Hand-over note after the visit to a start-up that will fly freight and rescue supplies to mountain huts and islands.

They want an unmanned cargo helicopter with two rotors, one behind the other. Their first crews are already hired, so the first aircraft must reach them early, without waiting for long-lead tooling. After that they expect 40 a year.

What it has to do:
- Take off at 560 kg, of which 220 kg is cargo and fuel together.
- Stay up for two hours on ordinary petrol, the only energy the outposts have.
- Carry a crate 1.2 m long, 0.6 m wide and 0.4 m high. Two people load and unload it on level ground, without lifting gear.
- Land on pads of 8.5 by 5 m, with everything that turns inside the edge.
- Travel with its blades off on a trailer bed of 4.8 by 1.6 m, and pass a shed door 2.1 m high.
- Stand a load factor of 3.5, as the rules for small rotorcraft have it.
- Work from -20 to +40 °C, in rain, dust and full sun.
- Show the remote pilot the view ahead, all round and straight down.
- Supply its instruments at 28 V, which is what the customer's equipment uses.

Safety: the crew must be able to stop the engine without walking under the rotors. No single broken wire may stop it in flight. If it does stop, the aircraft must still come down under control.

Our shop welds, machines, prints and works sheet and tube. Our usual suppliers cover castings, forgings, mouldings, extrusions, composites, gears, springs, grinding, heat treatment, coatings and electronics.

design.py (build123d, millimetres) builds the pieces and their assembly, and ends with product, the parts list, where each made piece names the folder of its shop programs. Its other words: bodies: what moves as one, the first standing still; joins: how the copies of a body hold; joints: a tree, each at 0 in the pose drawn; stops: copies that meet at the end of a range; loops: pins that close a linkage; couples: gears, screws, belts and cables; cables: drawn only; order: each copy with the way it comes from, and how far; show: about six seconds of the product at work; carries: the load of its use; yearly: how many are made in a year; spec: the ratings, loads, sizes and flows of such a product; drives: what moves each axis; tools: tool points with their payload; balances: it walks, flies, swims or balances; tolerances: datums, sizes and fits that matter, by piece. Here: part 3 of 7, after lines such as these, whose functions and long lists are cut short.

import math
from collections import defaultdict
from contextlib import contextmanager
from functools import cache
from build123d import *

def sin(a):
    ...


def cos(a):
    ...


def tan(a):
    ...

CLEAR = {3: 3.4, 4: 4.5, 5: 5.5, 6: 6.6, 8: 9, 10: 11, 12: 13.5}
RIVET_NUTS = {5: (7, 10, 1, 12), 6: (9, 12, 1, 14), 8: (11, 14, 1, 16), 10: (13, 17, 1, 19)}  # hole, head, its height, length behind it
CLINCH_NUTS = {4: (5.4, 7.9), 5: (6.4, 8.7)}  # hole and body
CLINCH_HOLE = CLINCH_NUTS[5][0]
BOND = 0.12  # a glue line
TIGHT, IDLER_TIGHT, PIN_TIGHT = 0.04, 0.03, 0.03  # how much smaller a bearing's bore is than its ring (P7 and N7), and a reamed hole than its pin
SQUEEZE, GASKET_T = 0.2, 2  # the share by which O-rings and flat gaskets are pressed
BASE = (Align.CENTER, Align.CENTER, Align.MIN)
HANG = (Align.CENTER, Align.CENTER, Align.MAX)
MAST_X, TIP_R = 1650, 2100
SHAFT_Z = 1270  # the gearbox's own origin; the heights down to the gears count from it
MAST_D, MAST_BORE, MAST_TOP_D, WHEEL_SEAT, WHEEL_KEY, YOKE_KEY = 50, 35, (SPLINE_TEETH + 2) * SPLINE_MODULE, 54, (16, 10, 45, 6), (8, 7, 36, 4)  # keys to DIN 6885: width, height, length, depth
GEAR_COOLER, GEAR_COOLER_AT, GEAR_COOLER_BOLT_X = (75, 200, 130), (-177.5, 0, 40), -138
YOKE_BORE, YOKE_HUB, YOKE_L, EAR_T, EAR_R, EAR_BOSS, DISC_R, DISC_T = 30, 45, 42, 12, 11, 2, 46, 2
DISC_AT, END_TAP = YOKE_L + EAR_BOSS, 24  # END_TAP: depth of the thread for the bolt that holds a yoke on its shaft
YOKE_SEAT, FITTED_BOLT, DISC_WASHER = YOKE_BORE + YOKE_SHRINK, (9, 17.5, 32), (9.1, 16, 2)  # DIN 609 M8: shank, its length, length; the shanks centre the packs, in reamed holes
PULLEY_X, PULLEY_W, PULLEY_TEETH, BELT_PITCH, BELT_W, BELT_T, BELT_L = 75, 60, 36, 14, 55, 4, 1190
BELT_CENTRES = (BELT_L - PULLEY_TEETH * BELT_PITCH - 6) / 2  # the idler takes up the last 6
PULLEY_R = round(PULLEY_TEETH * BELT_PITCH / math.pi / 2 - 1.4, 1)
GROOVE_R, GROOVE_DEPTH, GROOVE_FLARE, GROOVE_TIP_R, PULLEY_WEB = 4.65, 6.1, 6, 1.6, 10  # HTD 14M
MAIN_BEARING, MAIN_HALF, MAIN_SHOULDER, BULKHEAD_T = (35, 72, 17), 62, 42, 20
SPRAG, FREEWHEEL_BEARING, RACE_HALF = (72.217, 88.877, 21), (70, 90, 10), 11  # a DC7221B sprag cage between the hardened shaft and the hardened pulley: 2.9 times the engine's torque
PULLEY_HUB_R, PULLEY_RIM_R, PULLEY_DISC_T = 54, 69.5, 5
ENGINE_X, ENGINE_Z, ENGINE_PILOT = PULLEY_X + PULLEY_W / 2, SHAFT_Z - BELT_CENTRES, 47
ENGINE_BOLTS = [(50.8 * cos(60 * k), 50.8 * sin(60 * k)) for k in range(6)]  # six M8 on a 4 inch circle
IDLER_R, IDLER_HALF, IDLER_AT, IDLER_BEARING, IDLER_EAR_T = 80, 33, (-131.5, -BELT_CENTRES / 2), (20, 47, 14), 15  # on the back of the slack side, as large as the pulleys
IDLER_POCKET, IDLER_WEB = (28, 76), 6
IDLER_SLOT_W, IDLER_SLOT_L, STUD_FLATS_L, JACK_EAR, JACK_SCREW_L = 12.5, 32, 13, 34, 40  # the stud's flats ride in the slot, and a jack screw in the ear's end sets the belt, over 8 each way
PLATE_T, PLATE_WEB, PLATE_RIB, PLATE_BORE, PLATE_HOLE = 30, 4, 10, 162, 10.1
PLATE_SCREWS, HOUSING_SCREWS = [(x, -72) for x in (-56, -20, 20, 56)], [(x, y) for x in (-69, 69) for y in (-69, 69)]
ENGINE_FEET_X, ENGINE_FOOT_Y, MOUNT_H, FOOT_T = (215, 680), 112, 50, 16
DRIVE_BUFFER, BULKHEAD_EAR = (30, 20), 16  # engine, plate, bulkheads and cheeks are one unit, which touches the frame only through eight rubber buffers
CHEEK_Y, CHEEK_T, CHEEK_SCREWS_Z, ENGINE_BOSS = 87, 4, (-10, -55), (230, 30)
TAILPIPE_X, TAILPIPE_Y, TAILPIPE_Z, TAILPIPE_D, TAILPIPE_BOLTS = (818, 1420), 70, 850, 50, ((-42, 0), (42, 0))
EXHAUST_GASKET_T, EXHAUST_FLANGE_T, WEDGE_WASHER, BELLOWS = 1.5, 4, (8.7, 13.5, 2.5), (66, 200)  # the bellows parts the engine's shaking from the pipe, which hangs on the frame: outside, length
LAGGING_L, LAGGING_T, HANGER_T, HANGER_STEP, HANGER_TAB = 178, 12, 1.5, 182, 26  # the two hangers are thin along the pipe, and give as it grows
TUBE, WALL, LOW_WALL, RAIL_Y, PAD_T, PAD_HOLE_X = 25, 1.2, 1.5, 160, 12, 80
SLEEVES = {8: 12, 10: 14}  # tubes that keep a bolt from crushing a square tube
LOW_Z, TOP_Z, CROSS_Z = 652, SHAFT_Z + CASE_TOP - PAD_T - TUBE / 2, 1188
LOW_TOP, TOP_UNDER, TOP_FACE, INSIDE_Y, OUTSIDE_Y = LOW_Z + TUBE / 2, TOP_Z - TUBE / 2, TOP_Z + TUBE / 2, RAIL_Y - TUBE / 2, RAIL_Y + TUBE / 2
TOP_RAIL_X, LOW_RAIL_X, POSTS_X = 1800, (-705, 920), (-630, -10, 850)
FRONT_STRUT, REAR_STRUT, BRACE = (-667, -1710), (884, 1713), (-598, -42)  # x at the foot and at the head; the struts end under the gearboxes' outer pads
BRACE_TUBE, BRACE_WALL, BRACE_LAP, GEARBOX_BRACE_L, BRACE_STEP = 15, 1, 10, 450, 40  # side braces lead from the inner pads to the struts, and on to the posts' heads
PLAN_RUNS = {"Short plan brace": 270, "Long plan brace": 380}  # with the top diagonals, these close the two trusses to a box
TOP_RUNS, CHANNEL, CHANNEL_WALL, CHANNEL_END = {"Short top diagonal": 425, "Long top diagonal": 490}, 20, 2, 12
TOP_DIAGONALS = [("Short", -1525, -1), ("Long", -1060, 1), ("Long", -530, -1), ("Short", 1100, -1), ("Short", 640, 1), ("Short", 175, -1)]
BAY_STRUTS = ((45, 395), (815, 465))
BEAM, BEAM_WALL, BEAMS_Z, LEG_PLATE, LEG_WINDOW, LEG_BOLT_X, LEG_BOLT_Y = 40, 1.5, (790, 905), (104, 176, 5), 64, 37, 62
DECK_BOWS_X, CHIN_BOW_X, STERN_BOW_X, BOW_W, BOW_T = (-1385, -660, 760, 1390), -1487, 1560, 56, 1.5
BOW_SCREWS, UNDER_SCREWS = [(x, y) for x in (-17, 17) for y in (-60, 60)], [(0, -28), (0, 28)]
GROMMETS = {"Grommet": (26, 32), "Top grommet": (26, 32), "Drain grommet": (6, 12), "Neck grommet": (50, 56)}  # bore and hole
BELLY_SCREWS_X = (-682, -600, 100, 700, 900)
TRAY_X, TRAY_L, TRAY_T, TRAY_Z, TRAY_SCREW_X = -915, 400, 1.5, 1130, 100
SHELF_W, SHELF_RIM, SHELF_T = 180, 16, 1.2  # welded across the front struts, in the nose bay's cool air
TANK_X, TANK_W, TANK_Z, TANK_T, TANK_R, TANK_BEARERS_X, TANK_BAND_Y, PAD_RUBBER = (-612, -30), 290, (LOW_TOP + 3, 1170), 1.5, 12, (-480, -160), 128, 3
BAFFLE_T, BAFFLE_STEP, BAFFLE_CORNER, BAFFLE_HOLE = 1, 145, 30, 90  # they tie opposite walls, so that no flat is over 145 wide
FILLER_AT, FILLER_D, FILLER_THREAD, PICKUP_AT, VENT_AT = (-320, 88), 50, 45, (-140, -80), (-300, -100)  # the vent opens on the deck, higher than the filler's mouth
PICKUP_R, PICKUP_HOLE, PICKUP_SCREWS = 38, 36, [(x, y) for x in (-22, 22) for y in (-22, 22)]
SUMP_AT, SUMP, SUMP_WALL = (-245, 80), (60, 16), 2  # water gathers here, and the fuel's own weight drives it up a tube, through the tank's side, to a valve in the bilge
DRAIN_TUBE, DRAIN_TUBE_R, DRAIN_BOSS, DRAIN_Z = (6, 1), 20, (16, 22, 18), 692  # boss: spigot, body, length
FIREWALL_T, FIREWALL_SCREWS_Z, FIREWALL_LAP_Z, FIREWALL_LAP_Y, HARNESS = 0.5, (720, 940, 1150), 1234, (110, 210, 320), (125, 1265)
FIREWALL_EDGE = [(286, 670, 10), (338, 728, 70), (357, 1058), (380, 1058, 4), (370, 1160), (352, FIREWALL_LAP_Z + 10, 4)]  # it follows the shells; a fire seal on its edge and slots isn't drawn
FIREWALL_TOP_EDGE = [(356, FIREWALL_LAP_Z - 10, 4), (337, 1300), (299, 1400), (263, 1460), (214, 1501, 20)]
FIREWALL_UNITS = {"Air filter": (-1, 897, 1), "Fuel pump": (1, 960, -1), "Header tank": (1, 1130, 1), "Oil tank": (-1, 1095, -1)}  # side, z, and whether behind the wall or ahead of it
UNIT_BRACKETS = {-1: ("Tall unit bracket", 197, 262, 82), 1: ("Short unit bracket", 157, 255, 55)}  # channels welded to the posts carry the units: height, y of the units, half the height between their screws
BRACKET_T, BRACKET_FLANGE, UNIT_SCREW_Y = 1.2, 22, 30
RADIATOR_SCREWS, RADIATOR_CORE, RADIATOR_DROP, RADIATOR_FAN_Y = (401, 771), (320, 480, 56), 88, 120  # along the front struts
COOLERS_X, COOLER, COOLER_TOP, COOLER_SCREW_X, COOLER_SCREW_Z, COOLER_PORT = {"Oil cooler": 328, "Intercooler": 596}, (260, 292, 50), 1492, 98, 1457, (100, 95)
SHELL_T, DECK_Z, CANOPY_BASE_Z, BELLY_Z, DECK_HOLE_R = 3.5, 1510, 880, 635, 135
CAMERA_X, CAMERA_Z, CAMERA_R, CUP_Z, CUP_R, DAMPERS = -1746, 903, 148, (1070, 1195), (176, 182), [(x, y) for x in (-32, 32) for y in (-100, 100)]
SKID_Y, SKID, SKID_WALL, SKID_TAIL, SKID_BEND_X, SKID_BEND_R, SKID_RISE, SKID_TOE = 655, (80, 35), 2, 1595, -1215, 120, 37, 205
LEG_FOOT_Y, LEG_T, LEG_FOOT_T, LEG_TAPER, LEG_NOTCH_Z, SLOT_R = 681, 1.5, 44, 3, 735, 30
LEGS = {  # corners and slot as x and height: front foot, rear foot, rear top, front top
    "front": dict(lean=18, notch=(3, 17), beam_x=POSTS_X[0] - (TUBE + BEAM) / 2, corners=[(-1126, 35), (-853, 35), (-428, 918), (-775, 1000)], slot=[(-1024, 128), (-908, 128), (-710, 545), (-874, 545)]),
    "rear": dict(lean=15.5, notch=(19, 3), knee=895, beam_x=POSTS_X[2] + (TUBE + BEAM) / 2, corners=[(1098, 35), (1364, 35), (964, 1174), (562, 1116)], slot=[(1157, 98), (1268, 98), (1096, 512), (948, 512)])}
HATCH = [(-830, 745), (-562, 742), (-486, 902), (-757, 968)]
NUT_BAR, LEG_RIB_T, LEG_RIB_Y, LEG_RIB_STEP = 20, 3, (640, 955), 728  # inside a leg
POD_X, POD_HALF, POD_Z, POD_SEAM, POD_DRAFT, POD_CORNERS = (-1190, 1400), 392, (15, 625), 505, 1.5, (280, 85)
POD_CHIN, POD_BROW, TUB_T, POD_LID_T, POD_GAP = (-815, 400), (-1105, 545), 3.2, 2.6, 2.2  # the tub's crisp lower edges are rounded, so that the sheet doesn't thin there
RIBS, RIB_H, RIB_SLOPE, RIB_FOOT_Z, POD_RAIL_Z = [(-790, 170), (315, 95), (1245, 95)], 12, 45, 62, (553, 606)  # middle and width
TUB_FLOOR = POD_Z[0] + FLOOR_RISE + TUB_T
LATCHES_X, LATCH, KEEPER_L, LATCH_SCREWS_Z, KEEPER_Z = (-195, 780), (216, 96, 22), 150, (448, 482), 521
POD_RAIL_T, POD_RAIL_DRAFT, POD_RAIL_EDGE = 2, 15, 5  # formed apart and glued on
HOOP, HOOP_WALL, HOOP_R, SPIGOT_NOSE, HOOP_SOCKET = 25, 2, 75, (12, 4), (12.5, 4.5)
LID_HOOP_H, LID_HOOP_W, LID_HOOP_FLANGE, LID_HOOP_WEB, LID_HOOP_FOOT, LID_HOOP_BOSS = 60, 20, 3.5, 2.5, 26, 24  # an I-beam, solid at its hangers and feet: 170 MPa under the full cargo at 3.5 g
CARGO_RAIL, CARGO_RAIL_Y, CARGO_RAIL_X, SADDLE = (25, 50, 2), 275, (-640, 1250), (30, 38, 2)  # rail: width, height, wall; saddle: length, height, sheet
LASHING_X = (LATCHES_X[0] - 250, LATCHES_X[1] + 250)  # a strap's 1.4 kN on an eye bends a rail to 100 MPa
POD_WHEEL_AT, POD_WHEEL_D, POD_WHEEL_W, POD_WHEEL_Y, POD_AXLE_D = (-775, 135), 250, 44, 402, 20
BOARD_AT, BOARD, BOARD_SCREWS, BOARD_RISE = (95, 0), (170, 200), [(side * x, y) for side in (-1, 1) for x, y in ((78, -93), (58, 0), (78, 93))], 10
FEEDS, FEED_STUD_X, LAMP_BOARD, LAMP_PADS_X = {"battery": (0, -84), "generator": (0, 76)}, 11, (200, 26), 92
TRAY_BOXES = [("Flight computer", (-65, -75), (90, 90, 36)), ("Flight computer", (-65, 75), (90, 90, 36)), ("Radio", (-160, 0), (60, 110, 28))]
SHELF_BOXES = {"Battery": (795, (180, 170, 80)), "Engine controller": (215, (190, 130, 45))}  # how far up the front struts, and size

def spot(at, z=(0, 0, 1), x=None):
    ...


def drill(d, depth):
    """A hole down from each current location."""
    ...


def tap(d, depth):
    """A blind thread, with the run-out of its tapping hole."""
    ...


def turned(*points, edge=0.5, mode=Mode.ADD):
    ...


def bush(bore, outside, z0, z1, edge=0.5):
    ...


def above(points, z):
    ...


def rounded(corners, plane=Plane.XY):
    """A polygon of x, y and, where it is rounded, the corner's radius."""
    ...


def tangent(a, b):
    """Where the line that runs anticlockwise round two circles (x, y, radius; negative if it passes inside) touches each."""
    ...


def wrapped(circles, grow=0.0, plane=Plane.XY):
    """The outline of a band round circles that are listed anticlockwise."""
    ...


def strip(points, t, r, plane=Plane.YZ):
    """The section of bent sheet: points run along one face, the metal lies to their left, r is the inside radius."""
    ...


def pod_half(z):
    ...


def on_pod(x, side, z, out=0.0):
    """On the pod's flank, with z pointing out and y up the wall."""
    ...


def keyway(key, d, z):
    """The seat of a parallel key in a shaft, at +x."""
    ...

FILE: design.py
def make_main_shaft():
    seat, inner, end = RACE_HALF + FREEWHEEL_BEARING[2], MAIN_HALF - MAIN_BEARING[2], MAIN_HALF + YOKE_L - 0.5
    half = [(SPRAG[0] / 2, RACE_HALF, 0.3), (FREEWHEEL_BEARING[0] / 2 + 0.01, RACE_HALF), (FREEWHEEL_BEARING[0] / 2 + 0.01, seat), (MAIN_SHOULDER / 2, seat), (MAIN_SHOULDER / 2, inner), (MAIN_BEARING[0] / 2, inner),
            (MAIN_BEARING[0] / 2, MAIN_HALF - 0.5), (YOKE_SEAT / 2, MAIN_HALF - 0.5), (YOKE_SEAT / 2, end), (0, end)]
    with BuildPart() as shaft:
        turned(*[(r, -z, *edge) for r, z, *edge in half[::-1]], *half)
        for side in (-1, 1):
            keyway(YOKE_KEY, YOKE_BORE, side * (MAIN_HALF + YOKE_L / 2))
            with Locations(spot((0, 0, side * end), (0, 0, side))):
                tap(10, END_TAP)
    return shaft.part


def toothed_rim():
    """HTD 14M: round grooves whose flanks flare out to rounded tips."""
    middle = PULLEY_R - GROOVE_DEPTH + GROOVE_R
    with BuildSketch() as rim:
        Circle(PULLEY_R)
        with PolarLocations(0, PULLEY_TEETH, 180 / PULLEY_TEETH):
            add(wrapped([(middle, 0, GROOVE_R), (middle + 10, 0, GROOVE_R + 10 * sin(GROOVE_FLARE))]), mode=Mode.SUBTRACT)
        fillet([v for v in rim.vertices() if Vector(v).length > PULLEY_R - 0.01 and abs(v.Y) > 0.01], GROOVE_TIP_R)
    return rim.sketch


PULLEY_HUB_HALF = RACE_HALF + FREEWHEEL_BEARING[2] + 0.5


def make_shaft_pulley():
    """Its bore is the freewheel's outer race, with a bearing's seat on each side."""
    half, seat = PULLEY_W / 2, (FREEWHEEL_BEARING[1] - IDLER_TIGHT) / 2
    side = [(PULLEY_R + 1, half), (PULLEY_RIM_R, half), (PULLEY_RIM_R, PULLEY_DISC_T / 2), (PULLEY_HUB_R, PULLEY_DISC_T / 2), (PULLEY_HUB_R, PULLEY_HUB_HALF, 0), (seat, PULLEY_HUB_HALF), (seat, RACE_HALF), (SPRAG[1] / 2, RACE_HALF, 0)]
    with BuildPart() as pulley:
        turned(*side, *[(r, -z, *edge) for r, z, *edge in side[::-1]])
        extrude(toothed_rim(), PULLEY_W, both=True, mode=Mode.INTERSECT)
    return pulley.part


def make_engine_pulley():
    """A cup whose floor, at z = 0, lies on the engine's flange."""
    with BuildPart() as pulley:
        turned((ENGINE_PILOT / 2 + 0.02, 0), (PULLEY_R + 1, 0), (PULLEY_R + 1, PULLEY_W), (66, PULLEY_W), (66, PULLEY_WEB), (ENGINE_PILOT / 2 + 0.02, PULLEY_WEB))
        extrude(toothed_rim(), PULLEY_W, mode=Mode.INTERSECT)
        with above(ENGINE_BOLTS, PULLEY_WEB):
            drill(8.5, PULLEY_WEB)
    return pulley.part


def make_idler():
    seat, floor, (inner, outer) = (IDLER_BEARING[1] - IDLER_TIGHT) / 2, IDLER_HALF - 2 - IDLER_BEARING[2], IDLER_POCKET
    side = [(IDLER_R, IDLER_HALF - 4), (IDLER_R + 4, IDLER_HALF - 4, 0), (IDLER_R + 4, IDLER_HALF), (seat, IDLER_HALF), (seat, floor), (seat - 3, floor)]
    with BuildPart() as idler:
        turned(*side, *[(r, -z, *edge) for r, z, *edge in side[::-1]])
        for way in (-1, 1):
            turned(*[(r, way * z) for r, z in ((inner, IDLER_WEB / 2), (outer, IDLER_WEB / 2), (outer, IDLER_HALF), (inner, IDLER_HALF))], edge=0, mode=Mode.SUBTRACT)
    return idler.part


def make_idler_stud():
    r, head, neck, end = IDLER_BEARING[0] / 2, 2 - IDLER_HALF, MAIN_HALF + STUD_FLATS_L, MAIN_HALF + IDLER_EAR_T + 20
    with BuildPart() as stud:
        turned((0, head - 4), (14, head - 4), (14, head), (r, head), (r, neck), (4.7, neck), (4.7, neck + 3), (6, neck + 3, 0), (6, end, 1), (2, end, 0), (0, end - 2 / tan(30)))
        with Locations(*[(0, side * (IDLER_SLOT_W / 2 - 0.05 + r / 2), MAIN_HALF - 0.5) for side in (-1, 1)]):
            Box(2 * r, r, IDLER_EAR_T, align=BASE, mode=Mode.SUBTRACT)
    return stud.part


def make_idler_spacer():
    reach = IDLER_HALF - 2 - IDLER_BEARING[2]
    return bush(IDLER_BEARING[0] + 0.1, 27, -reach, reach)


def make_idler_sleeve():
    return bush(IDLER_BEARING[0] + 0.1, 27, IDLER_HALF - 2, MAIN_HALF, 0.3)

PLATE_HOLES, IDLER_SLOT = [(x, y + BELT_CENTRES) for x, y in PLATE_SCREWS] + HOUSING_SCREWS, (IDLER_AT[0], IDLER_AT[1] + BELT_CENTRES)
PLATE_POCKET, IDLER_EAR_X = [(-70, 90, 10), (70, 90, 10), (61, 254, 10), (-61, 254, 10)], -84
JACK = spot((IDLER_SLOT[0] - JACK_EAR, IDLER_SLOT[1], IDLER_EAR_T / 2), (-1, 0, 0))


def make_engine_plate():
    """It holds the engine to the rear bulkhead against the belt's pull, and the idler in a slot. x across the frame, y up from the engine's flange."""
    ring, (x, y) = (0, 0, PLATE_BORE / 2 + PLATE_RIB), IDLER_SLOT
    port, _, _, starboard, port_foot, _, starboard_foot, _ = [(*at, 13) for at in PLATE_HOLES]
    with BuildPart() as plate:
        extrude(wrapped([starboard, port, (-98, y + 43, -26), (x - JACK_EAR + 6, y + 9, 6), (x - JACK_EAR + 6, y - 9, 6), (-104, y - 45, -26), ring, port_foot, ring, starboard_foot, ring]), PLATE_T)
        extrude(rounded(PLATE_POCKET, Plane.XY.offset(PLATE_WEB)), PLATE_T, mode=Mode.SUBTRACT)
        with Locations((IDLER_EAR_X, y, IDLER_EAR_T)):
            Box(100, 100, PLATE_T, align=(Align.MAX, Align.CENTER, Align.MIN), mode=Mode.SUBTRACT)
        with BuildSketch():
            Circle(PLATE_BORE / 2)
            with Locations(IDLER_SLOT):
                SlotCenterToCenter(IDLER_SLOT_L, IDLER_SLOT_W)
            with Locations(*PLATE_HOLES):
                Circle(PLATE_HOLE / 2)
        extrude(amount=PLATE_T, mode=Mode.SUBTRACT)
        with Locations(JACK):
            drill(6, JACK_EAR - IDLER_SLOT_L / 2)
    return plate.part


BULKHEAD_POCKETS = [[(10, 71, 7), (10, 46, 7), (131, 46, 7), (131, 71, 7)], [(46, 38, 7), (46, 22, 7), (131, 22, 7), (131, 38, 7)], [(44, 14, 7), (44, -30, 7), (28, -38, 7), (28, -58, 7), (62, -58, 7), (62, 14, 7)]]
EAR_Z = TOP_FACE + RIVET_NUTS[8][2] + DRIVE_BUFFER[1] - SHAFT_Z


def make_bulkhead():
    """x across the frame, y up from the shaft; z = 0 is the face toward the pulley."""
    top, lip = EAR_Z + BULKHEAD_EAR, BULKHEAD_T - MAIN_BEARING[2]
    side = [(CHEEK_Y, PLATE_SCREWS[0][1] - 13, 13), (CHEEK_Y, 14, 8), (INSIDE_Y - 8, 14, 8), (INSIDE_Y - 8, EAR_Z, 5.5), (OUTSIDE_Y, EAR_Z), (OUTSIDE_Y, top, 4)]
    with BuildPart() as bulkhead:
        extrude(rounded(side + [(-x, *rest) for x, *rest in side[::-1]]), BULKHEAD_T)
        for way in (-1, 1):
            for pocket in BULKHEAD_POCKETS:
                extrude(rounded([(way * x, y, r) for x, y, r in pocket], Plane.XY.offset(4)), BULKHEAD_T, mode=Mode.SUBTRACT)
            with Locations(spot((way * RAIL_Y, top, BULKHEAD_T / 2), (0, 1, 0))):
                drill(CLEAR[8], BULKHEAD_EAR)
            with Locations(*[spot((way * CHEEK_Y, y, BULKHEAD_T / 2), (way, 0, 0)) for y in CHEEK_SCREWS_Z]):
                tap(8, 18)
        with above(PLATE_SCREWS, BULKHEAD_T):
            drill(10, BULKHEAD_T)
        with Locations((0, 0, BULKHEAD_T)):
            drill(MAIN_BEARING[1] - TIGHT, BULKHEAD_T - lip)
            drill(MAIN_BEARING[1] - 8, BULKHEAD_T)
    return bulkhead.part


CHEEK_SCREWS = [(way * (MAIN_HALF - BULKHEAD_T / 2), z) for way in (-1, 1) for z in CHEEK_SCREWS_Z] + [(ENGINE_X - PULLEY_X + ENGINE_BOSS[0], ENGINE_BOSS[1] - BELT_CENTRES)]


def make_drive_cheek():
    """It ties both bulkheads to the engine's upper boss, so that the belt can't tip them. x aft from the belt, y up from the shaft."""
    front_top, front_foot, rear_top, rear_foot, boss = CHEEK_SCREWS
    with BuildPart() as plate:
        with BuildSketch():
            add(wrapped([(*front_top, 11), (*front_foot, 11), (45, rear_foot[1] - 52, -40), (*boss, 13), (*rear_top, 11)]))
            with Locations(*CHEEK_SCREWS):
                Circle(8.5 / 2, mode=Mode.SUBTRACT)
        extrude(amount=CHEEK_T / 2, both=True)
    return plate.part


def exhaust_flange(plane=Plane.XY):
    (left, _), (right, _) = TAILPIPE_BOLTS
    return wrapped([(right, 0, 11), (0, 0, 31), (left, 0, 11), (0, 0, 31)], 0, plane)


def make_tailpipe_flange():
    with BuildPart() as flange:
        extrude(exhaust_flange(), EXHAUST_FLANGE_T)
        for d, places in ((TAILPIPE_D + 0.2, [(0, 0)]), (CLEAR[8], TAILPIPE_BOLTS)):
            with above(places, EXHAUST_FLANGE_T):
                drill(d, EXHAUST_FLANGE_T)
    return flange.part


TAILPIPE_L = TAILPIPE_X[1] - TAILPIPE_X[0] - BELLOWS[1] - 2
STRUT_RISE = (TOP_UNDER - LOW_TOP) / (REAR_STRUT[1] - REAR_STRUT[0])
HANGERS_X, HANGER_SCREW_Z = REAR_STRUT[0] + (TAILPIPE_Z - LOW_TOP) / STRUT_RISE, 15  # they stand on either side of where the pipe crosses the struts
HANGER_RISE = (HANGER_STEP / 2 + HANGER_SCREW_Z) * STRUT_RISE


def make_tailpipe():
    return bush(TAILPIPE_D - 2, TAILPIPE_D, 0, TAILPIPE_L, 0)


def make_tailpipe_hanger():
    """z lies along the pipe; its tab is screwed to the inside of the starboard rear strut."""
    r, reach = TAILPIPE_D / 2 + 7, INSIDE_Y - 1 - TAILPIPE_Y
    low, high = ((reach - 16, HANGER_RISE + way * HANGER_TAB / 2) for way in (-1, 1))
    with BuildPart() as hanger:
        extrude(strip([(-r - 1, 0), (reach, 0), (reach, HANGER_TAB)], HANGER_T, 2, Plane.XZ), 150, both=True)
        with BuildSketch():
            Circle(r)
            add(rounded([tangent((0, 0, r), (*low, 0))[0], (*low, 8), (reach + 1, low[1]), (reach + 1, high[1]), (*high, 8), tangent((*high, 0), (0, 0, r))[1]]))
            Circle(TAILPIPE_D / 2 + 0.1, mode=Mode.SUBTRACT)
        extrude(amount=HANGER_TAB, mode=Mode.INTERSECT)
        with Locations(spot((reach, HANGER_RISE, HANGER_SCREW_Z), (1, 0, 0))):
            drill(CLEAR[6], HANGER_T)
    return hanger.part


# ---------------------------------------------------------------- Frame: each tube lies along x from 0, with z up in the plane of the truss


def square_tube(length, start=0.0, end=0.0, size=TUBE, wall=WALL, holes=()):
    """start and end: the slant of the cuts. holes: x, the way the face looks, diameter, depth."""
    with BuildPart() as tube:
        with BuildSketch(Plane.YZ.offset(-size)):
            RectangleRounded(size, size, 2 * wall)
            RectangleRounded(size - 2 * wall, size - 2 * wall, wall, mode=Mode.SUBTRACT)
        extrude(amount=length + 2 * size)
        split(bisect_by=Plane((0, 0, 0), z_dir=(cos(start), 0, -sin(start))))
        split(bisect_by=Plane((length, 0, 0), z_dir=(-cos(end), 0, sin(end))))
        for x, way, d, depth in holes:
            with Locations(spot(Vector(x, 0, 0) + Vector(way) * size / 2, way)):
                drill(d, depth)
    return tube.part


UP, DOWN, PORT, STARBOARD, FORE, AFT = (0, 0, 1), (0, 0, -1), (0, -1, 0), (0, 1, 0), (-1, 0, 0), (1, 0, 0)
TRUSS_H = TOP_UNDER - LOW_TOP
TRAY_SCREWS_X = [TRAY_X - TRAY_SCREW_X, TRAY_X + TRAY_SCREW_X]


def slope(member, high=TRUSS_H):
    """Length and angle of a diagonal."""
    run = abs(member[1] - member[0])
    return math.hypot(run, high), math.degrees(math.atan2(high, run))


def diagonal(member, holes=()):
    length, angle = slope(member)
    return square_tube(length, angle - 90, angle - 90, holes=holes)


def nut_hole(x, way, d, depth=WALL + 1):
    return x, way, RIVET_NUTS[d][0], depth


def on_strut(member, head, length):
    """The lower point of a strut's middle line that lies so far from the point head, both as x and z; and the way up the strut."""
    foot, way = Vector(member[0], LOW_TOP), Vector(member[1] - member[0], TRUSS_H).normalized()
    along = (Vector(*head) - foot).dot(way)
    return foot + way * (along - math.sqrt(length ** 2 - (Vector(*head) - foot - way * along).length ** 2)), way


def side_braces():
    """Name, foot, head, and the strut that each stands on."""
    for end, member, post in (("Front", FRONT_STRUT, POSTS_X[0]), ("Rear", REAR_STRUT, POSTS_X[2])):
        pad = Vector(math.copysign(MAST_X - PAD_HOLE_X, member[1]), TOP_Z)
        node, way = on_strut(member, tuple(pad)[:2], GEARBOX_BRACE_L)
        yield "Gearbox brace", node, pad, f"{end} strut"
        yield f"{end} post brace", node - way * BRACE_STEP, Vector(post, TOP_Z), f"{end} strut"


SIDE_BRACE_L = {name: round((head - foot).length) + 2 * BRACE_LAP for name, foot, head, _ in side_braces()}
BULKHEADS_X = [PULLEY_X + side * (MAIN_HALF - BULKHEAD_T / 2) for side in (-1, 1)]
DIAGONAL_ENDS = [(x + k * TOP_RUNS[f"{kind} top diagonal"], side * RAIL_Y * (1 - 2 * k)) for kind, x, side in TOP_DIAGONALS for k in (0, 1)]
TOP_NUTS = {"tray": (5, TRAY_SCREWS_X), "cooler": (5, [x + way * COOLER_SCREW_X for x in COOLERS_X.values() for way in (-1, 1)]), "buffer": (8, BULKHEADS_X),
            "diagonal": (6, [x for x, _ in DIAGONAL_ENDS]), "gear cooler": (6, [way * (MAST_X - GEAR_COOLER_BOLT_X) for way in (-1, 1)])}  # thread and places
TOP_HOLES = {key: [nut_hole(x + TOP_RAIL_X, UP, d) for x in places] for key, (d, places) in TOP_NUTS.items()}
TOP_BAY_HOLES = [nut_hole(x + TOP_RAIL_X, PORT, 8, TUBE) for _, x in BAY_STRUTS]
TOP_RAIL_HOLES = sum(TOP_HOLES.values(), TOP_BAY_HOLES)
LOW_RAIL_HOLES = ([nut_hole(x - LOW_RAIL_X[0], DOWN, 5) for x in BELLY_SCREWS_X] + [nut_hole(x - LOW_RAIL_X[0], DOWN, 10) for x in LATCHES_X]
                  + [nut_hole(x - LOW_RAIL_X[0], PORT, 8, TUBE) for x, _ in BAY_STRUTS])
FIREWALL_POST_HOLES = [nut_hole(z - LOW_TOP, DOWN, 5) for z in FIREWALL_SCREWS_Z]
FRONT_STRUT_HOLES = [nut_hole(s, DOWN, 6) for s in RADIATOR_SCREWS]
REAR_STRUT_HOLES = [nut_hole((TAILPIPE_Z - LOW_TOP + way * HANGER_RISE) / sin(slope(REAR_STRUT)[1]), PORT, 6) for way in (-1, 1)]
BAY_STRUT_L, BAY_STRUT_ANGLE = slope(BAY_STRUTS[0], TOP_Z - LOW_Z)
BAY_STRUT_PAST = round(TUBE / 2 / sin(BAY_STRUT_ANGLE), 1)
BAY_STRUT_HOLES = [(BAY_STRUT_PAST + s, PORT, SLEEVES[8], TUBE) for s in (0, BAY_STRUT_L)]


def make_top_longeron():
    return square_tube(2 * TOP_RAIL_X, holes=TOP_RAIL_HOLES)


def make_lower_longeron():
    return square_tube(LOW_RAIL_X[1] - LOW_RAIL_X[0], wall=LOW_WALL, holes=LOW_RAIL_HOLES)


def make_post():
    return square_tube(TRUSS_H)


def make_firewall_post():
    return square_tube(TRUSS_H, holes=FIREWALL_POST_HOLES)


def make_cross_tube():
    return square_tube(2 * INSIDE_Y)


def make_front_strut():
    return diagonal(FRONT_STRUT, FRONT_STRUT_HOLES)


def make_rear_strut():
    return diagonal(REAR_STRUT)


def make_tailpipe_strut():
    """The starboard rear strut."""
    return diagonal(REAR_STRUT, REAR_STRUT_HOLES)


def make_tank_bay_brace():
    return diagonal(BRACE)


def side_brace(name):
    return square_tube(SIDE_BRACE_L[name], size=BRACE_TUBE, wall=BRACE_WALL)


def make_gearbox_brace():
    return side_brace("Gearbox brace")


def make_front_post_brace():
    return side_brace("Front post brace")


def make_rear_post_brace():
    return side_brace("Rear post brace")


def plan_brace(name):
    length, angle = slope((0, PLAN_RUNS[name]), 2 * INSIDE_Y)
    return square_tube(length, angle - 90, angle - 90, BRACE_TUBE, BRACE_WALL)


def make_short_plan_brace():
    return plan_brace("Short plan brace")


def make_long_plan_brace():
    return plan_brace("Long plan brace")


def top_diagonal(name):
    """A stock channel, open upward. It is screwed on once the tank, the tray and the shafts are in."""
    length, _ = slope((0, TOP_RUNS[name]), 2 * RAIL_Y)
    with BuildPart() as channel:
        with BuildSketch(Plane.YZ.offset(-CHANNEL_END)):
            Rectangle(CHANNEL, CHANNEL, align=BASE[1:])
            with Locations((0, CHANNEL_WALL)):
                Rectangle(CHANNEL - 2 * CHANNEL_WALL, CHANNEL, align=BASE[1:], mode=Mode.SUBTRACT)
        extrude(amount=length + 2 * CHANNEL_END)
        with above([(0, 0), (length, 0)], CHANNEL_WALL):
            drill(6.2, CHANNEL_WALL)
    return channel.part


def make_short_top_diagonal():
    return top_diagonal("Short top diagonal")


def make_long_top_diagonal():
    return top_diagonal("Long top diagonal")


def make_engine_bay_strut():
    """It unbolts, to let the engine in."""
    return square_tube(BAY_STRUT_L + 2 * BAY_STRUT_PAST, BAY_STRUT_ANGLE - 90, BAY_STRUT_ANGLE - 90, holes=BAY_STRUT_HOLES)


def make_strut_sleeve():
    return bush(CLEAR[8], SLEEVES[8], -TUBE / 2, TUBE / 2, 0)


def make_pad():
    with BuildPart() as pad:
        with BuildSketch():
            RectangleRounded(36, 20, 2)
        extrude(amount=PAD_T)
        Cylinder(5, 2 * PAD_T, mode=Mode.SUBTRACT)
    return pad.part


def bent(section, length, holes=()):
    """Bent sheet along x, centred. section: points, thickness and inside radius; holes: diameter, places, the height that they are cut from."""
    with BuildPart() as piece:
        extrude(strip(*section), length / 2, both=True)
        for d, places, z in holes:
            with above(places, z):
                drill(d, section[1])
    return piece.part


def both_ways(half):
    return [(-y, z) for y, z in half[::-1]] + half


def make_engine_bearer():
    """x lies across the frame; z = 0 is its top."""
    return bent((both_ways([(27, -3), (27, -TUBE)]), 3, 4), 2 * INSIDE_Y, [(CLEAR[10], [(-ENGINE_FOOT_Y, 0), (ENGINE_FOOT_Y, 0)], 0), (28, [(-50, 0), (0, 0), (50, 0)], 0)])


BOW_TOP = DECK_Z - SHELL_T


def make_deck_bow():
    under = BOW_TOP - BOW_T
    return bent((both_ways([(90, under), (INSIDE_Y - 2, TOP_FACE), (OUTSIDE_Y - 2, TOP_FACE)]), BOW_T, 2), BOW_W, [(CLINCH_HOLE, BOW_SCREWS, BOW_TOP)])


KEEL_BOW, KEEL_BOW_W = both_ways([(42, SHELL_T), (INSIDE_Y, 130), (INSIDE_Y, 202)]), 36


def make_keel_bow():
    """Flat bar; z = 0 is the outside of the shell that it carries."""
    return bent((KEEL_BOW, BOW_T, 3), KEEL_BOW_W, [(CLINCH_HOLE, UNDER_SCREWS, SHELL_T + BOW_T)])


def make_camera_hanger():
    return bent((both_ways([(INSIDE_Y, CUP_Z[1]), (INSIDE_Y, TOP_FACE - 3)]), 1.5, 2), 96, [(CLEAR[6], DAMPERS, CUP_Z[1] + 1.5)])


COOLER_FOOT_T = 3


def make_cooler_foot():
    half, under = COOLER[1] / 2, TOP_FACE + 1
    with BuildPart() as foot:
        add(bent(([(half, COOLER_SCREW_Z + 10), (half, under), (OUTSIDE_Y, under)], COOLER_FOOT_T, 3), 24, [(CLEAR[5], [(0, RAIL_Y)], under + COOLER_FOOT_T)]))
        with Locations(spot((0, half, COOLER_SCREW_Z), PORT)):
            drill(CLEAR[5], COOLER_FOOT_T)
    return foot.part


def box_screws(size):
    """A small box has two feet, on a diagonal."""
    return [(x * (size[0] / 2 - 8), y * (size[1] / 2 - 8)) for x in (-1, 1) for y in (-1, 1) if x == y or size[0] > 100]


STANDOFFS = [(BOARD_AT[0] + x, BOARD_AT[1] + y) for x, y in BOARD_SCREWS]
TRAY_NUTS = [(at[0] + x, at[1] + y) for _, at, size in TRAY_BOXES for x, y in box_screws(size)]


def make_nose_tray():
    floor = [(d, places, TRAY_Z + TRAY_T) for d, places in ((CLINCH_NUTS[4][0], TRAY_NUTS), (7.1, STANDOFFS))]
    rim = [(CLEAR[d], [(x - TRAY_X, y) for x in places if abs(x - TRAY_X) < TRAY_L / 2 for y in (-RAIL_Y, RAIL_Y)], TOP_FACE + 1 + TRAY_T) for d, places in (TOP_NUTS["tray"], TOP_NUTS["diagonal"])]
    return bent((both_ways([(INSIDE_Y - 6, TRAY_Z), (INSIDE_Y - 3, TOP_FACE + 1), (OUTSIDE_Y, TOP_FACE + 1)]), TRAY_T, 2), TRAY_L, floor + rim)


def make_shelf():
    """x lies across the frame. It has the holes of either box."""
    feet = [at for _, size in SHELF_BOXES.values() for at in box_screws(size)]
    return bent((both_ways([(SHELF_W / 2, 0), (SHELF_W / 2, SHELF_RIM)]), SHELF_T, 2), 2 * RAIL_Y, [(CLINCH_NUTS[4][0], feet, SHELF_T), (80, [(-45, 0), (45, 0)], SHELF_T)])


def make_power_board():
    with BuildPart() as board:
        Box(*BOARD, 1.6, align=BASE)
        with above(BOARD_SCREWS, 1.6):
            drill(4.3, 1.6)
    return board.part


def make_lamp_board():
    with BuildPart() as board:
        Box(*LAMP_BOARD, 1.6, align=BASE)
    return board.part


FIREWALL_X = POSTS_X[1] + TUBE / 2 + 1
FIREWALL_PASSES = {"fuel": (255, 960, 16), "coolant": (-240, 708, GROMMETS["Grommet"][1]), "return": (240, 708, GROMMETS["Grommet"][1]), "oil feed": (-262, 1065, 18), "oil return": (-262, 1130, 18)}  # y, z, hole


FIREWALL_LAP = [(side * y, FIREWALL_LAP_Z) for side in (-1, 1) for y in FIREWALL_LAP_Y]
HARNESS_HOLES = [(side * HARNESS[0], HARNESS[1]) for side in (-1, 1)]


def firewall_outline(edge):
    return rounded(edge + [(-x, *rest) for x, *rest in edge[::-1]])


def unit_screws(side):
    return [(u, v) for u in (-UNIT_SCREW_Y, UNIT_SCREW_Y) for v in (-UNIT_BRACKETS[side][3], UNIT_BRACKETS[side][3])]


def unit_bracket(side):
    """x runs outward from the middle of its unit, z toward the nose from the firewall; the window lets the hoses through."""
    _, high, y, half = UNIT_BRACKETS[side]
    root, tip = OUTSIDE_Y - y, UNIT_SCREW_Y + 12
    with BuildPart() as bracket:
        extrude(strip(both_ways([(high / 2, 0), (high / 2, BRACKET_FLANGE)]), BRACKET_T, 1.5, Plane.YZ.offset(root)), tip - root)
        with BuildSketch():
            with Locations(((root + tip) / 2, 0)):
                RectangleRounded(tip - root - 30, 2 * half - 24, 15)
            with Locations(*unit_screws(side)):
                Circle(CLEAR[5] / 2)
        extrude(amount=BRACKET_T, mode=Mode.SUBTRACT)
    return bracket.part


def make_tall_unit_bracket():
    return unit_bracket(-1)


def make_short_unit_bracket():
    return unit_bracket(1)


def make_firewall():
    """x is across the frame, y is the height. It ends under the shaft, so that it slides out sideways."""
    with BuildPart() as wall:
        with BuildSketch():
            add(firewall_outline(FIREWALL_EDGE))
            with Locations(*[(y, z) for y in (-RAIL_Y, RAIL_Y) for z in FIREWALL_SCREWS_Z], *[(side * UNIT_BRACKETS[side][2] + u, z + v) for side, z, _ in FIREWALL_UNITS.values() for u, v in unit_screws(side)]):
                Circle(CLEAR[5] / 2, mode=Mode.SUBTRACT)
            for y, z, d in (*FIREWALL_PASSES.values(), *((*at, RIVET_NUTS[5][0]) for at in FIREWALL_LAP)):
                with Locations((y, z)):
                    Circle(d / 2, mode=Mode.SUBTRACT)
        extrude(amount=FIREWALL_T)
    return wall.part


def make_firewall_top():
    """It is lowered over the shaft and the longerons, and closes the wall up to the deck."""
    with BuildPart() as wall:
        with BuildSketch():
            add(firewall_outline(FIREWALL_TOP_EDGE))
            with Locations((0, SHAFT_Z - 50)):
                SlotCenterToCenter(100, YOKE_HUB + 10, rotation=90, mode=Mode.SUBTRACT)
            with Locations(*[(y, TOP_FACE + 1) for y in (-RAIL_Y, RAIL_Y)]):
                Rectangle(TUBE + 2, 100, align=HANG[1:], mode=Mode.SUBTRACT)
            for d, places in ((CLEAR[5], FIREWALL_LAP), (GROMMETS["Top grommet"][1], HARNESS_HOLES)):
                with Locations(*places):
                    Circle(d / 2, mode=Mode.SUBTRACT)
        extrude(amount=FIREWALL_T)
    return wall.part


# ---------------------------------------------------------------- Fuel tank, 80 litres: x across the frame, y toward the nose, z up


TANK_L, TANK_H, TANK_MID = TANK_X[1] - TANK_X[0], TANK_Z[1] - TANK_Z[0], sum(TANK_X) / 2


def on_tank(x, y):
    return y, TANK_MID - x


def make_tank_bottom():
    return bent((both_ways([(TANK_L / 2, 0), (TANK_L / 2, TANK_H / 2)]), TANK_T, TANK_R - TANK_T), TANK_W, [(SUMP[0] - 2 * SUMP_WALL, [on_tank(*SUMP_AT)], TANK_T)])


def make_tank_top():
    half = [(TANK_L / 2 - TANK_T, TANK_H - TANK_T), (TANK_L / 2 - TANK_T, TANK_H / 2)]
    screws = [on_tank(PICKUP_AT[0] + x, PICKUP_AT[1] + y) for x, y in PICKUP_SCREWS]
    return bent((both_ways(half), TANK_T, TANK_R - TANK_T), TANK_W, [(FILLER_D - 8, [on_tank(*FILLER_AT)], TANK_H), (PICKUP_HOLE, [on_tank(*PICKUP_AT)], TANK_H), (CLINCH_HOLE, screws, TANK_H)])


def make_tank_side():
    with BuildPart() as side:
        with BuildSketch():
            RectangleRounded(TANK_L - 2 * TANK_T - 0.2, TANK_H - 2 * TANK_T - 0.2, TANK_R - TANK_T)
        extrude(amount=TANK_T)
    return side.part


def make_tank_drain_side():
    with BuildPart() as side:
        add(make_tank_side())
        with Locations((SUMP_AT[0] - TANK_MID, sum(TANK_Z) / 2 - DRAIN_Z, TANK_T)):
            drill(DRAIN_BOSS[0] + 0.2, TANK_T)
    return side.part


def make_tank_sump():
    r, deep = SUMP[0] / 2, SUMP[1]
    with BuildPart() as sump:
        turned((0, -deep), (r, -deep, 2), (r, 0, 0), (r - SUMP_WALL, 0, 0), (r - SUMP_WALL, SUMP_WALL - deep, 1), (0, SUMP_WALL - deep))
    return sump.part


def make_drain_boss():
    """z = 0 is flush with the tank's side."""
    spigot, body, length = DRAIN_BOSS
    with BuildPart() as boss:
        turned((0, -length), (body / 2, -length), (body / 2, -TANK_T), (spigot / 2, -TANK_T), (spigot / 2, 0), (0, 0))
        drill(10, 9)
        drill(9, 11)
        drill(DRAIN_TUBE[0] + 0.1, length)
    return boss.part


DRAIN_TUBE_CORNERS = [(0, TANK_W / 2 - DRAIN_BOSS[2] + 5, DRAIN_Z), (0, SUMP_AT[1], DRAIN_Z), (0, SUMP_AT[1], TANK_Z[0] - SUMP[1] + SUMP_WALL + 2)]


def make_drain_tube():
    d, wall = DRAIN_TUBE
    with BuildPart() as tube:
        with BuildLine() as path:
            FilletPolyline(*DRAIN_TUBE_CORNERS, radius=DRAIN_TUBE_R)
        with BuildSketch(Plane(path.wire() @ 0, z_dir=path.wire() % 0)):
            Circle(d / 2)
            Circle(d / 2 - wall, mode=Mode.SUBTRACT)
        sweep(path=path.wire())
    return tube.part


def baffle(width):
    """Its corners are cut off, for the last fuel and for the air."""
    x, y, c = width / 2, TANK_H / 2 - TANK_T - 0.05, BAFFLE_CORNER
    side = [(x - c, -y), (x, c - y), (x, y - c), (x - c, y)]
    with BuildPart() as plate:
        with BuildSketch():
            add(rounded(side + [(-u, v) for u, v in side[::-1]]))
            with GridLocations(BAFFLE_STEP - 15, BAFFLE_STEP - 25, round(width / BAFFLE_STEP), 4):
                Circle(BAFFLE_HOLE / 2, mode=Mode.SUBTRACT)
        extrude(amount=BAFFLE_T / 2, both=True)
    return plate.part


TANK_WEB_W = TANK_L / 2 - TANK_T - BAFFLE_STEP - BAFFLE_T / 2


def make_tank_baffle():
    return baffle(TANK_W - 2 * TANK_T - 0.1)


def make_tank_web():
    return baffle(TANK_WEB_W - 0.1)


NECK_L = DECK_Z + 4 - TANK_Z[1]


def make_filler_neck():
    with BuildPart() as neck:
        turned((21, 0), (FILLER_D / 2, 0), (FILLER_D / 2, NECK_L), (FILLER_THREAD / 2, NECK_L, 0), (FILLER_THREAD / 2, NECK_L - 20), (21.7, NECK_L - 20, 0), (21.7, NECK_L - 24), (21, NECK_L - 24, 0))
    return neck.part


def make_filler_cap():
    r = FILLER_THREAD / 2
    with BuildPart() as cap:
        turned((0, -14), (r, -14, 1), (r, -3, 0), (r - 1.1, -3), (r - 1.1, 0), (33, 0), (33, 9, 2), (0, 9))
        with PolarLocations(35, 8):
            Cylinder(5, 20, mode=Mode.SUBTRACT)
    return cap.part


def make_cap_gasket():
    with BuildPart() as gasket:
        Cylinder(FILLER_D / 2 + 2, GASKET_T, align=BASE)
        Cylinder(FILLER_THREAD / 2 - 1, 10, mode=Mode.SUBTRACT)
    return gasket.part


def make_pickup_gasket():
    with BuildPart() as gasket:
        Cylinder(PICKUP_R, GASKET_T, align=BASE)
        for d, places in ((PICKUP_HOLE, [(0, 0)]), (CLEAR[5], PICKUP_SCREWS)):
            with above(places, GASKET_T):
                drill(d, GASKET_T)
    return gasket.part


def make_tank_pad():
    with BuildPart() as pad:
        Box(TUBE - 4, TANK_W, PAD_RUBBER, align=BASE)
    return pad.part


# ---------------------------------------------------------------- Landing gear: on a leg x runs aft, y up its outer face and z out of it to port


LEG_APEX = LEG_FOOT_T / tan(LEG_TAPER)


def leg_face(end, side, share=0.0):
    """The outer face of a leg, or a plane that share of the way to its inner face; x aft, y up, z to port."""
    foot = Pos(0, side * LEG_FOOT_Y, SKID[1]) * Rot(90 + side * LEGS[end]["lean"], 0, 0)
    return foot * Pos(0, -LEG_APEX, 0) * Rot(side * share * LEG_TAPER, 0, 0) * Pos(0, LEG_APEX, 0)


def on_leg(end, points):
    return [(x, (z - SKID[1]) / cos(LEGS[end]["lean"])) for x, z in points]


def leg_outline(end, inset, foot):
    """The four corners, with the front and rear edges set in and the foot cut at that height."""
    a, b, c, d = (Vector(*p) for p in on_leg(end, LEGS[end]["corners"]))
    out = []
    for low, high, way in ((a, d, 1), (b, c, -1)):
        along = (high - low).normalized()
        low, high = (p + Vector(way * inset / along.Y, 0) for p in (low, high))
        out.append((low + along * (foot / along.Y), high))
    return [tuple(p)[:2] for p in (out[0][0], out[1][0], out[1][1], out[0][1])]


def leg_slot(end, grow=0.0):
    a, b, c, d = on_leg(end, LEGS[end]["slot"])
    with BuildSketch() as slot:
        add(rounded([(*p, SLOT_R) for p in (a, b, c, d)]))
        if grow:
            offset(amount=grow)
    return slot.sketch


def hatch_outline(grow):
    with BuildSketch() as hatch:
        add(rounded([(*p, 22) for p in on_leg("front", HATCH)]))
        offset(amount=grow)
    return hatch.sketch


def leg_skin(end, side):
    """The outer face, with the front and the rear face folded from it."""
    corners, bend, lean = leg_outline(end, 2 + LEG_T, 0.5), 2 + LEG_T, LEGS[end]["lean"]
    with BuildPart() as skin:
        with BuildSketch():
            add(rounded(corners))
            add(leg_slot(end), mode=Mode.SUBTRACT)
            if end == "front":
                add(hatch_outline(0.5), mode=Mode.SUBTRACT)
        extrude(amount=-LEG_T)
        for low, high, way in ((Vector(*corners[0]), Vector(*corners[3]), -1), (Vector(*corners[1]), Vector(*corners[2]), 1)):
            along = (high - low).normalized()
            out, start, length = Vector(along.Y, -along.X) * way, low + along * 2, (high - low).length - 4
            depth = lambda s: LEG_FOOT_T + (start + along * s + out * bend).Y * tan(LEG_TAPER) - LEG_T
            with BuildSketch(Plane(start + Vector(0, 0, -bend), out, along * -way)):
                Circle(bend)
                Circle(bend - LEG_T, mode=Mode.SUBTRACT)
                Rectangle(bend, bend, align=(Align.MIN, Align.MIN), mode=Mode.INTERSECT)
            extrude(amount=length, dir=along)
            rise = (depth(0) - bend) * tan(lean) / along.Y + 0.5
            wall = [start + along * s + out * bend + Vector(0, 0, -z) for s, z in ((0, bend), (length, bend), (length, depth(length)), (rise, depth(rise)))]
            extrude(Face(Wire.make_polygon(wall)), LEG_T, dir=-out)
        if side > 0:
            mirror(about=Plane.XY, mode=Mode.REPLACE)
    return skin.part


def make_front_port_leg():
    return leg_skin("front", -1)


def make_front_starboard_leg():
    return leg_skin("front", 1)


def make_rear_port_leg():
    return leg_skin("rear", -1)


def make_rear_starboard_leg():
    return leg_skin("rear", 1)


def leg_seat(end):
    """The middle of the frame's plate, on the leg's inner face."""
    face = leg_face(end, -1, 1)
    return LEGS[end]["beam_x"], (sum(BEAMS_Z) / 2 - face.position.Z) / cos(LEGS[end]["lean"] + LEG_TAPER)


def leg_bolts(end):
    x, y = leg_seat(end)
    return [(x + u, y + v) for u in (-LEG_BOLT_X, LEG_BOLT_X) for v in (-LEG_BOLT_Y, LEG_BOLT_Y)]


def leg_back(end):
    foot = (SKID[1] - leg_face(end, -1, 1).position.Z) / cos(LEGS[end]["lean"] + LEG_TAPER) + 0.05
    with BuildPart() as back:
        with BuildSketch():
            add(rounded(leg_outline(end, 0, foot)))
            add(leg_slot(end), mode=Mode.SUBTRACT)
            with Locations(*leg_bolts(end)):
                Circle(CLEAR[10] / 2, mode=Mode.SUBTRACT)
        extrude(amount=LEG_T / 2, both=True)
    return back.part


def make_front_leg_back():
    return leg_back("front")


def make_rear_leg_back():
    return leg_back("rear")


def slot_liner(end):
    """A strip rolled round the slot, between the leg's two faces; its ends meet at the top."""
    _, _, c, d = on_leg(end, LEGS[end]["slot"])
    with BuildPart() as liner:
        with BuildSketch():
            add(leg_slot(end, LEG_T))
            add(leg_slot(end), mode=Mode.SUBTRACT)
            with Locations(((c[0] + d[0]) / 2, c[1])):
                Rectangle(0.4, 10, mode=Mode.SUBTRACT)
        extrude(amount=60, both=True)
        for side in (-1, 1):
            split(bisect_by=Plane((0, -LEG_APEX, 0), z_dir=(0, sin(LEG_TAPER / 2), -side * cos(LEG_TAPER / 2))).offset(LEG_T + 0.05))
    return liner.part


def make_front_slot_liner():
    return slot_liner("front")


def make_rear_slot_liner():
    return slot_liner("rear")


def make_leg_hatch():
    with BuildPart() as hatch:
        extrude(hatch_outline(-0.5), LEG_T / 2, both=True)
    return hatch.part


def make_hatch_frame():
    with BuildPart() as frame:
        extrude(hatch_outline(10) - hatch_outline(-14), LEG_T / 2, both=True)
    return frame.part


def make_leg_nut_bar():
    with BuildPart() as bar:
        Box(NUT_BAR, 2 * LEG_BOLT_Y + 30, NUT_BAR, align=BASE)
        with above([(0, -LEG_BOLT_Y), (0, LEG_BOLT_Y)], NUT_BAR):
            drill(10, NUT_BAR)
    return bar.part

def leg_rib(step):
    """It stands between a leg's two faces, beside a nut bar; x points to the outer face, where step leaves room for the hatch frame."""
    half = lambda y: (y + LEG_APEX) * tan(LEG_TAPER / 2) - LEG_T - 0.05
    low, high = LEG_RIB_Y
    outer = [(half(LEG_RIB_STEP), LEG_RIB_STEP), (half(LEG_RIB_STEP) - step, LEG_RIB_STEP + 2 * step)] if step else []
    with BuildPart() as web:
        extrude(rounded([(-half(low), low), (half(low), low), *outer, (half(high) - step, high), (-half(high), high)]), LEG_RIB_T / 2, both=True)
    return web.part


def make_front_leg_rib():
    return leg_rib(LEG_T)


def make_rear_leg_rib():
    return leg_rib(0)


def make_leg_plate():
    with BuildPart() as plate:
        with BuildSketch():
            RectangleRounded(*LEG_PLATE[:2], 12)
            RectangleRounded(LEG_WINDOW, LEG_WINDOW, 16, mode=Mode.SUBTRACT)
            with GridLocations(2 * LEG_BOLT_X, 2 * LEG_BOLT_Y, 2, 2):
                Circle(CLEAR[10] / 2, mode=Mode.SUBTRACT)
        extrude(amount=LEG_PLATE[2] / 2, both=True)
    return plate.part


def beam_half(end, z):
    """From the middle of the frame to the back of a leg plate."""
    angle, foot = LEGS[end]["lean"] + LEG_TAPER, leg_face(end, -1, 1).position
    return -foot.Y - (z - foot.Z) * tan(angle) - LEG_PLATE[2] / cos(angle)


def leg_beam(end, z):
    angle = LEGS[end]["lean"] + LEG_TAPER
    return square_tube(2 * beam_half(end, z), angle, -angle, BEAM, BEAM_WALL)


def make_front_lower_beam():
    return leg_beam("front", BEAMS_Z[0])


def make_front_upper_beam():
    return leg_beam("front", BEAMS_Z[1])


def make_rear_lower_beam():
    return leg_beam("rear", BEAMS_Z[0])


def make_rear_upper_beam():
    return leg_beam("rear", BEAMS_Z[1])


SKID_R = 6
SKID_NOSE = Pos(SKID_BEND_X, 0, SKID[1] / 2 + SKID_BEND_R) * Rot(0, SKID_RISE, 0) * Pos(-SKID_TOE, 0, -SKID_BEND_R)


def bent_tube(path, w, h, wall, r):
    """w lies along y; the path lies in the plane y = 0."""
    with BuildSketch(Plane(path @ 0, (0, 1, 0), path % 0)) as section:
        RectangleRounded(w, h, r)
        RectangleRounded(w - 2 * wall, h - 2 * wall, r - wall, mode=Mode.SUBTRACT)
    sweep(section.sketch, path)


def make_skid():
    z, toe = SKID[1] / 2, SKID_NOSE * Pos(SKID_TOE, 0, 0)
    with BuildPart() as skid:
        with BuildLine() as path:
            Line((SKID_TAIL, 0, z), (SKID_BEND_X, 0, z))
            TangentArc((SKID_BEND_X, 0, z), toe.position, tangent=(-1, 0, 0))
            Line(toe.position, SKID_NOSE.position)
        bent_tube(path.wire(), *SKID, SKID_WALL, SKID_R)
    return skid.part


def make_skid_cap():
    with BuildPart() as cap:
        with BuildSketch():
            RectangleRounded(SKID[1], SKID[0], SKID_R)
        extrude(amount=16)
        fillet(cap.edges().group_by(Axis.Z)[-1], SKID_R - 0.5)
        with BuildSketch():
            RectangleRounded(SKID[1] - 2 * SKID_WALL - 0.6, SKID[0] - 2 * SKID_WALL - 0.6, SKID_R - SKID_WALL)
        extrude(amount=-18)
        with BuildSketch(Plane.XY.offset(-18)):
            RectangleRounded(SKID[1] - 11, SKID[0] - 11, 3)
        extrude(amount=29, mode=Mode.SUBTRACT)
    return cap.part


# ---------------------------------------------------------------- Inside the pod: a hoop's x lies across the pod


HOOP_GAP = 1  # the heads of its rivet nuts
TUB_HOOP_Z, TUB_HOOP_END = TUB_FLOOR + HOOP / 2, POD_SEAM - 4  # heights of its middle and its ends
LID_HOOP_TOP, LID_HOOP_END = POD_Z[1] - POD_LID_T - BOND, POD_SEAM + 2
SADDLE_Z = TUB_FLOOR + HOOP
CARGO_RAIL_Z = SADDLE_Z + SADDLE[2] + CARGO_RAIL[1] / 2
TUB_HOOP_NUTS = [Rot(0, 0, 90) * on_pod(0, side, z, -TUB_T - HOOP_GAP) for side in (-1, 1) for z in LATCH_SCREWS_Z]  # z points out


def tub_hoop_x(z):
    return pod_half(z) - (TUB_T + HOOP_GAP + HOOP / 2) / cos(POD_DRAFT)


TUB_HOOP_CORNERS = [(side * tub_hoop_x(z), 0, z) for side, z in ((-1, TUB_HOOP_END), (-1, TUB_HOOP_Z), (1, TUB_HOOP_Z), (1, TUB_HOOP_END))]
SPIGOT_X = round(tub_hoop_x(TUB_HOOP_END))


def make_tub_hoop():
    with BuildPart() as hoop:
        with BuildLine() as path:
            FilletPolyline(*TUB_HOOP_CORNERS, radius=HOOP_R)
        bent_tube(path.wire(), HOOP, HOOP, HOOP_WALL, 2 * HOOP_WALL)
        with Locations(*TUB_HOOP_NUTS):
            drill(RIVET_NUTS[8][0], HOOP_WALL + 1)
    return hoop.part


LID_HOOP = spot((0, 0, 0), (1, 0, 0), (0, 1, 0))  # it is drawn lying flat, with y up
KEEPER_TAPS = [LID_HOOP.inverse() * on_pod(0, side, KEEPER_Z, -POD_LID_T - BOND) for side in (-1, 1)]
HOOP_SOCKETS = [spot((side * SPIGOT_X, LID_HOOP_END, 0), (0, -1, 0)) for side in (-1, 1)]
HANGER_HOLES = [spot((side * RAIL_Y, LID_HOOP_TOP, 0), (0, 1, 0)) for side in (-1, 1)]


def lid_hoop_outline():
    x, under = (lambda z: pod_half(z) - (POD_LID_T + BOND) / cos(POD_DRAFT)), LID_HOOP_TOP - LID_HOOP_H
    inside = x(LID_HOOP_END) - LID_HOOP_FOOT
    half = [(inside, under, 20), (inside, LID_HOOP_END), (x(LID_HOOP_END), LID_HOOP_END), (x(LID_HOOP_TOP), LID_HOOP_TOP, 17)]
    return rounded(half + [(-u, *rest) for u, *rest in half[::-1]])


def lid_hoop_pockets():
    inner, outer, end = RAIL_Y - LID_HOOP_BOSS / 2, RAIL_Y + LID_HOOP_BOSS / 2, SPIGOT_X - 5
    with BuildSketch() as pockets:
        for x0, x1 in ((-end, -outer), (-inner, inner), (outer, end)):
            with Locations(((x0 + x1) / 2, LID_HOOP_TOP - LID_HOOP_H / 2)):
                RectangleRounded(x1 - x0, LID_HOOP_H - 2 * LID_HOOP_FLANGE, 12)
    return pockets.sketch


def make_lid_hoop():
    with BuildPart() as hoop:
        extrude(lid_hoop_outline(), LID_HOOP_W / 2, both=True)
        for side in (-1, 1):
            extrude(Pos(0, 0, side * LID_HOOP_WEB / 2) * lid_hoop_pockets(), side * LID_HOOP_W, mode=Mode.SUBTRACT)
        with Locations(*HANGER_HOLES):
            drill(CLEAR[10], LID_HOOP_H + 1)
        with Locations(*KEEPER_TAPS):
            tap(8, 17)
        with Locations(*HOOP_SOCKETS):
            drill(*HOOP_SOCKET)
            with Locations(Pos(0, 0, -HOOP_SOCKET[1]) * Rot(180, 0, 0)):
                Cone(HOOP_SOCKET[0] / 2, 0, HOOP_SOCKET[0] / 2 / tan(59), align=BASE, mode=Mode.SUBTRACT)
    return hoop.part


def make_cargo_rail():
    """It is bolted through its neutral axis, where the hoops bend it most."""
    width, high, wall = CARGO_RAIL
    with BuildPart() as rail:
        with BuildSketch(Plane.YZ.offset(CARGO_RAIL_X[0])):
            RectangleRounded(width, high, 2 * wall)
            RectangleRounded(width - 2 * wall, high - 2 * wall, wall, mode=Mode.SUBTRACT)
        extrude(amount=CARGO_RAIL_X[1] - CARGO_RAIL_X[0])
        with above([(x, 0) for x in LASHING_X], high / 2):
            drill(RIVET_NUTS[8][0], wall + 1)
        with Locations(*[spot((x, width / 2, 0), STARBOARD) for x in LATCHES_X]):
            drill(8.2, width)
    return rail.part


SADDLE_HALF = CARGO_RAIL[0] / 2 + 0.1 + SADDLE[2]


def make_rail_saddle():
    length, high, t = SADDLE
    with BuildPart() as saddle:
        add(bent((both_ways([(SADDLE_HALF, 0), (SADDLE_HALF, high)]), t, t), length))
        with Locations(spot((0, SADDLE_HALF, CARGO_RAIL_Z - SADDLE_Z), STARBOARD)):
            drill(8.2, 2 * SADDLE_HALF)
    return saddle.part


def make_hoop_spigot():
    """Glued into the end of a tub's hoop. Its nose finds the lid's hoop, and the latch draws both hoops onto its collar; once the tub is on its wheels, the nose passes under the lid's seal."""
    (*_, a, b), (d, high) = TUB_HOOP_CORNERS, SPIGOT_NOSE
    end, plug = Plane(b, STARBOARD, Vector(b) - Vector(a)), HOOP - 2 * HOOP_WALL - 2 * BOND
    with BuildPart() as spigot:
        with BuildSketch(end):
            RectangleRounded(HOOP, HOOP, 2 * HOOP_WALL)
        extrude(amount=10)
        split(bisect_by=Plane.XY.offset(LID_HOOP_END), keep=Keep.BOTTOM)
        with BuildSketch(end):
            RectangleRounded(plug, plug, HOOP_WALL)
        extrude(amount=-11)
        with Locations((SPIGOT_X, 0, LID_HOOP_END)):
            Cone(d / 2, d / 2 - 1.5, high, align=BASE)
    return spigot.part


def make_pod_hanger():
    return bush(CLEAR[10], 28, POD_Z[1], LOW_Z - TUBE / 2 - 1)


def rail_body(side, wall=0.0):
    """The raised rail along the lid, with the heads of the ribs; x is along the pod, y is the height. It runs on 6 into the lid."""
    (low, high), foot, corners = POD_RAIL_Z, POD_SEAM + 2, []
    for x, w in RIBS:
        corners += [(x - w / 2 - 8, low, 18), (x - w / 2 - 8, foot, 10), (x + w / 2 + 8, foot, 10), (x + w / 2 + 8, low, 18)]
    corners = [*corners[1:-1], (corners[-1][0], high, 12), (corners[0][0], high, 12)]
    with BuildPart() as body:
        with BuildSketch(Plane.XY.offset(-6)):
            add(rounded([(-side * x, y, r) for x, y, r in corners]))
            offset(amount=6 * tan(POD_RAIL_DRAFT) - wall / cos(POD_RAIL_DRAFT))
        extrude(amount=6 + RIB_H - wall, taper=POD_RAIL_DRAFT)
        fillet(body.faces().sort_by(Axis.Z)[-1].edges(), POD_RAIL_EDGE - wall)
    return body.part


def pod_rail(side):
    with BuildPart() as rail:
        add(rail_body(side))
        add(rail_body(side, POD_RAIL_T), mode=Mode.SUBTRACT)
        split(bisect_by=Plane.XY)
    return rail.part


def make_port_pod_rail():
    return pod_rail(-1)


def make_starboard_pod_rail():
    return pod_rail(1)


POD_AXLE_HALF = POD_WHEEL_Y + POD_WHEEL_W + 0.5
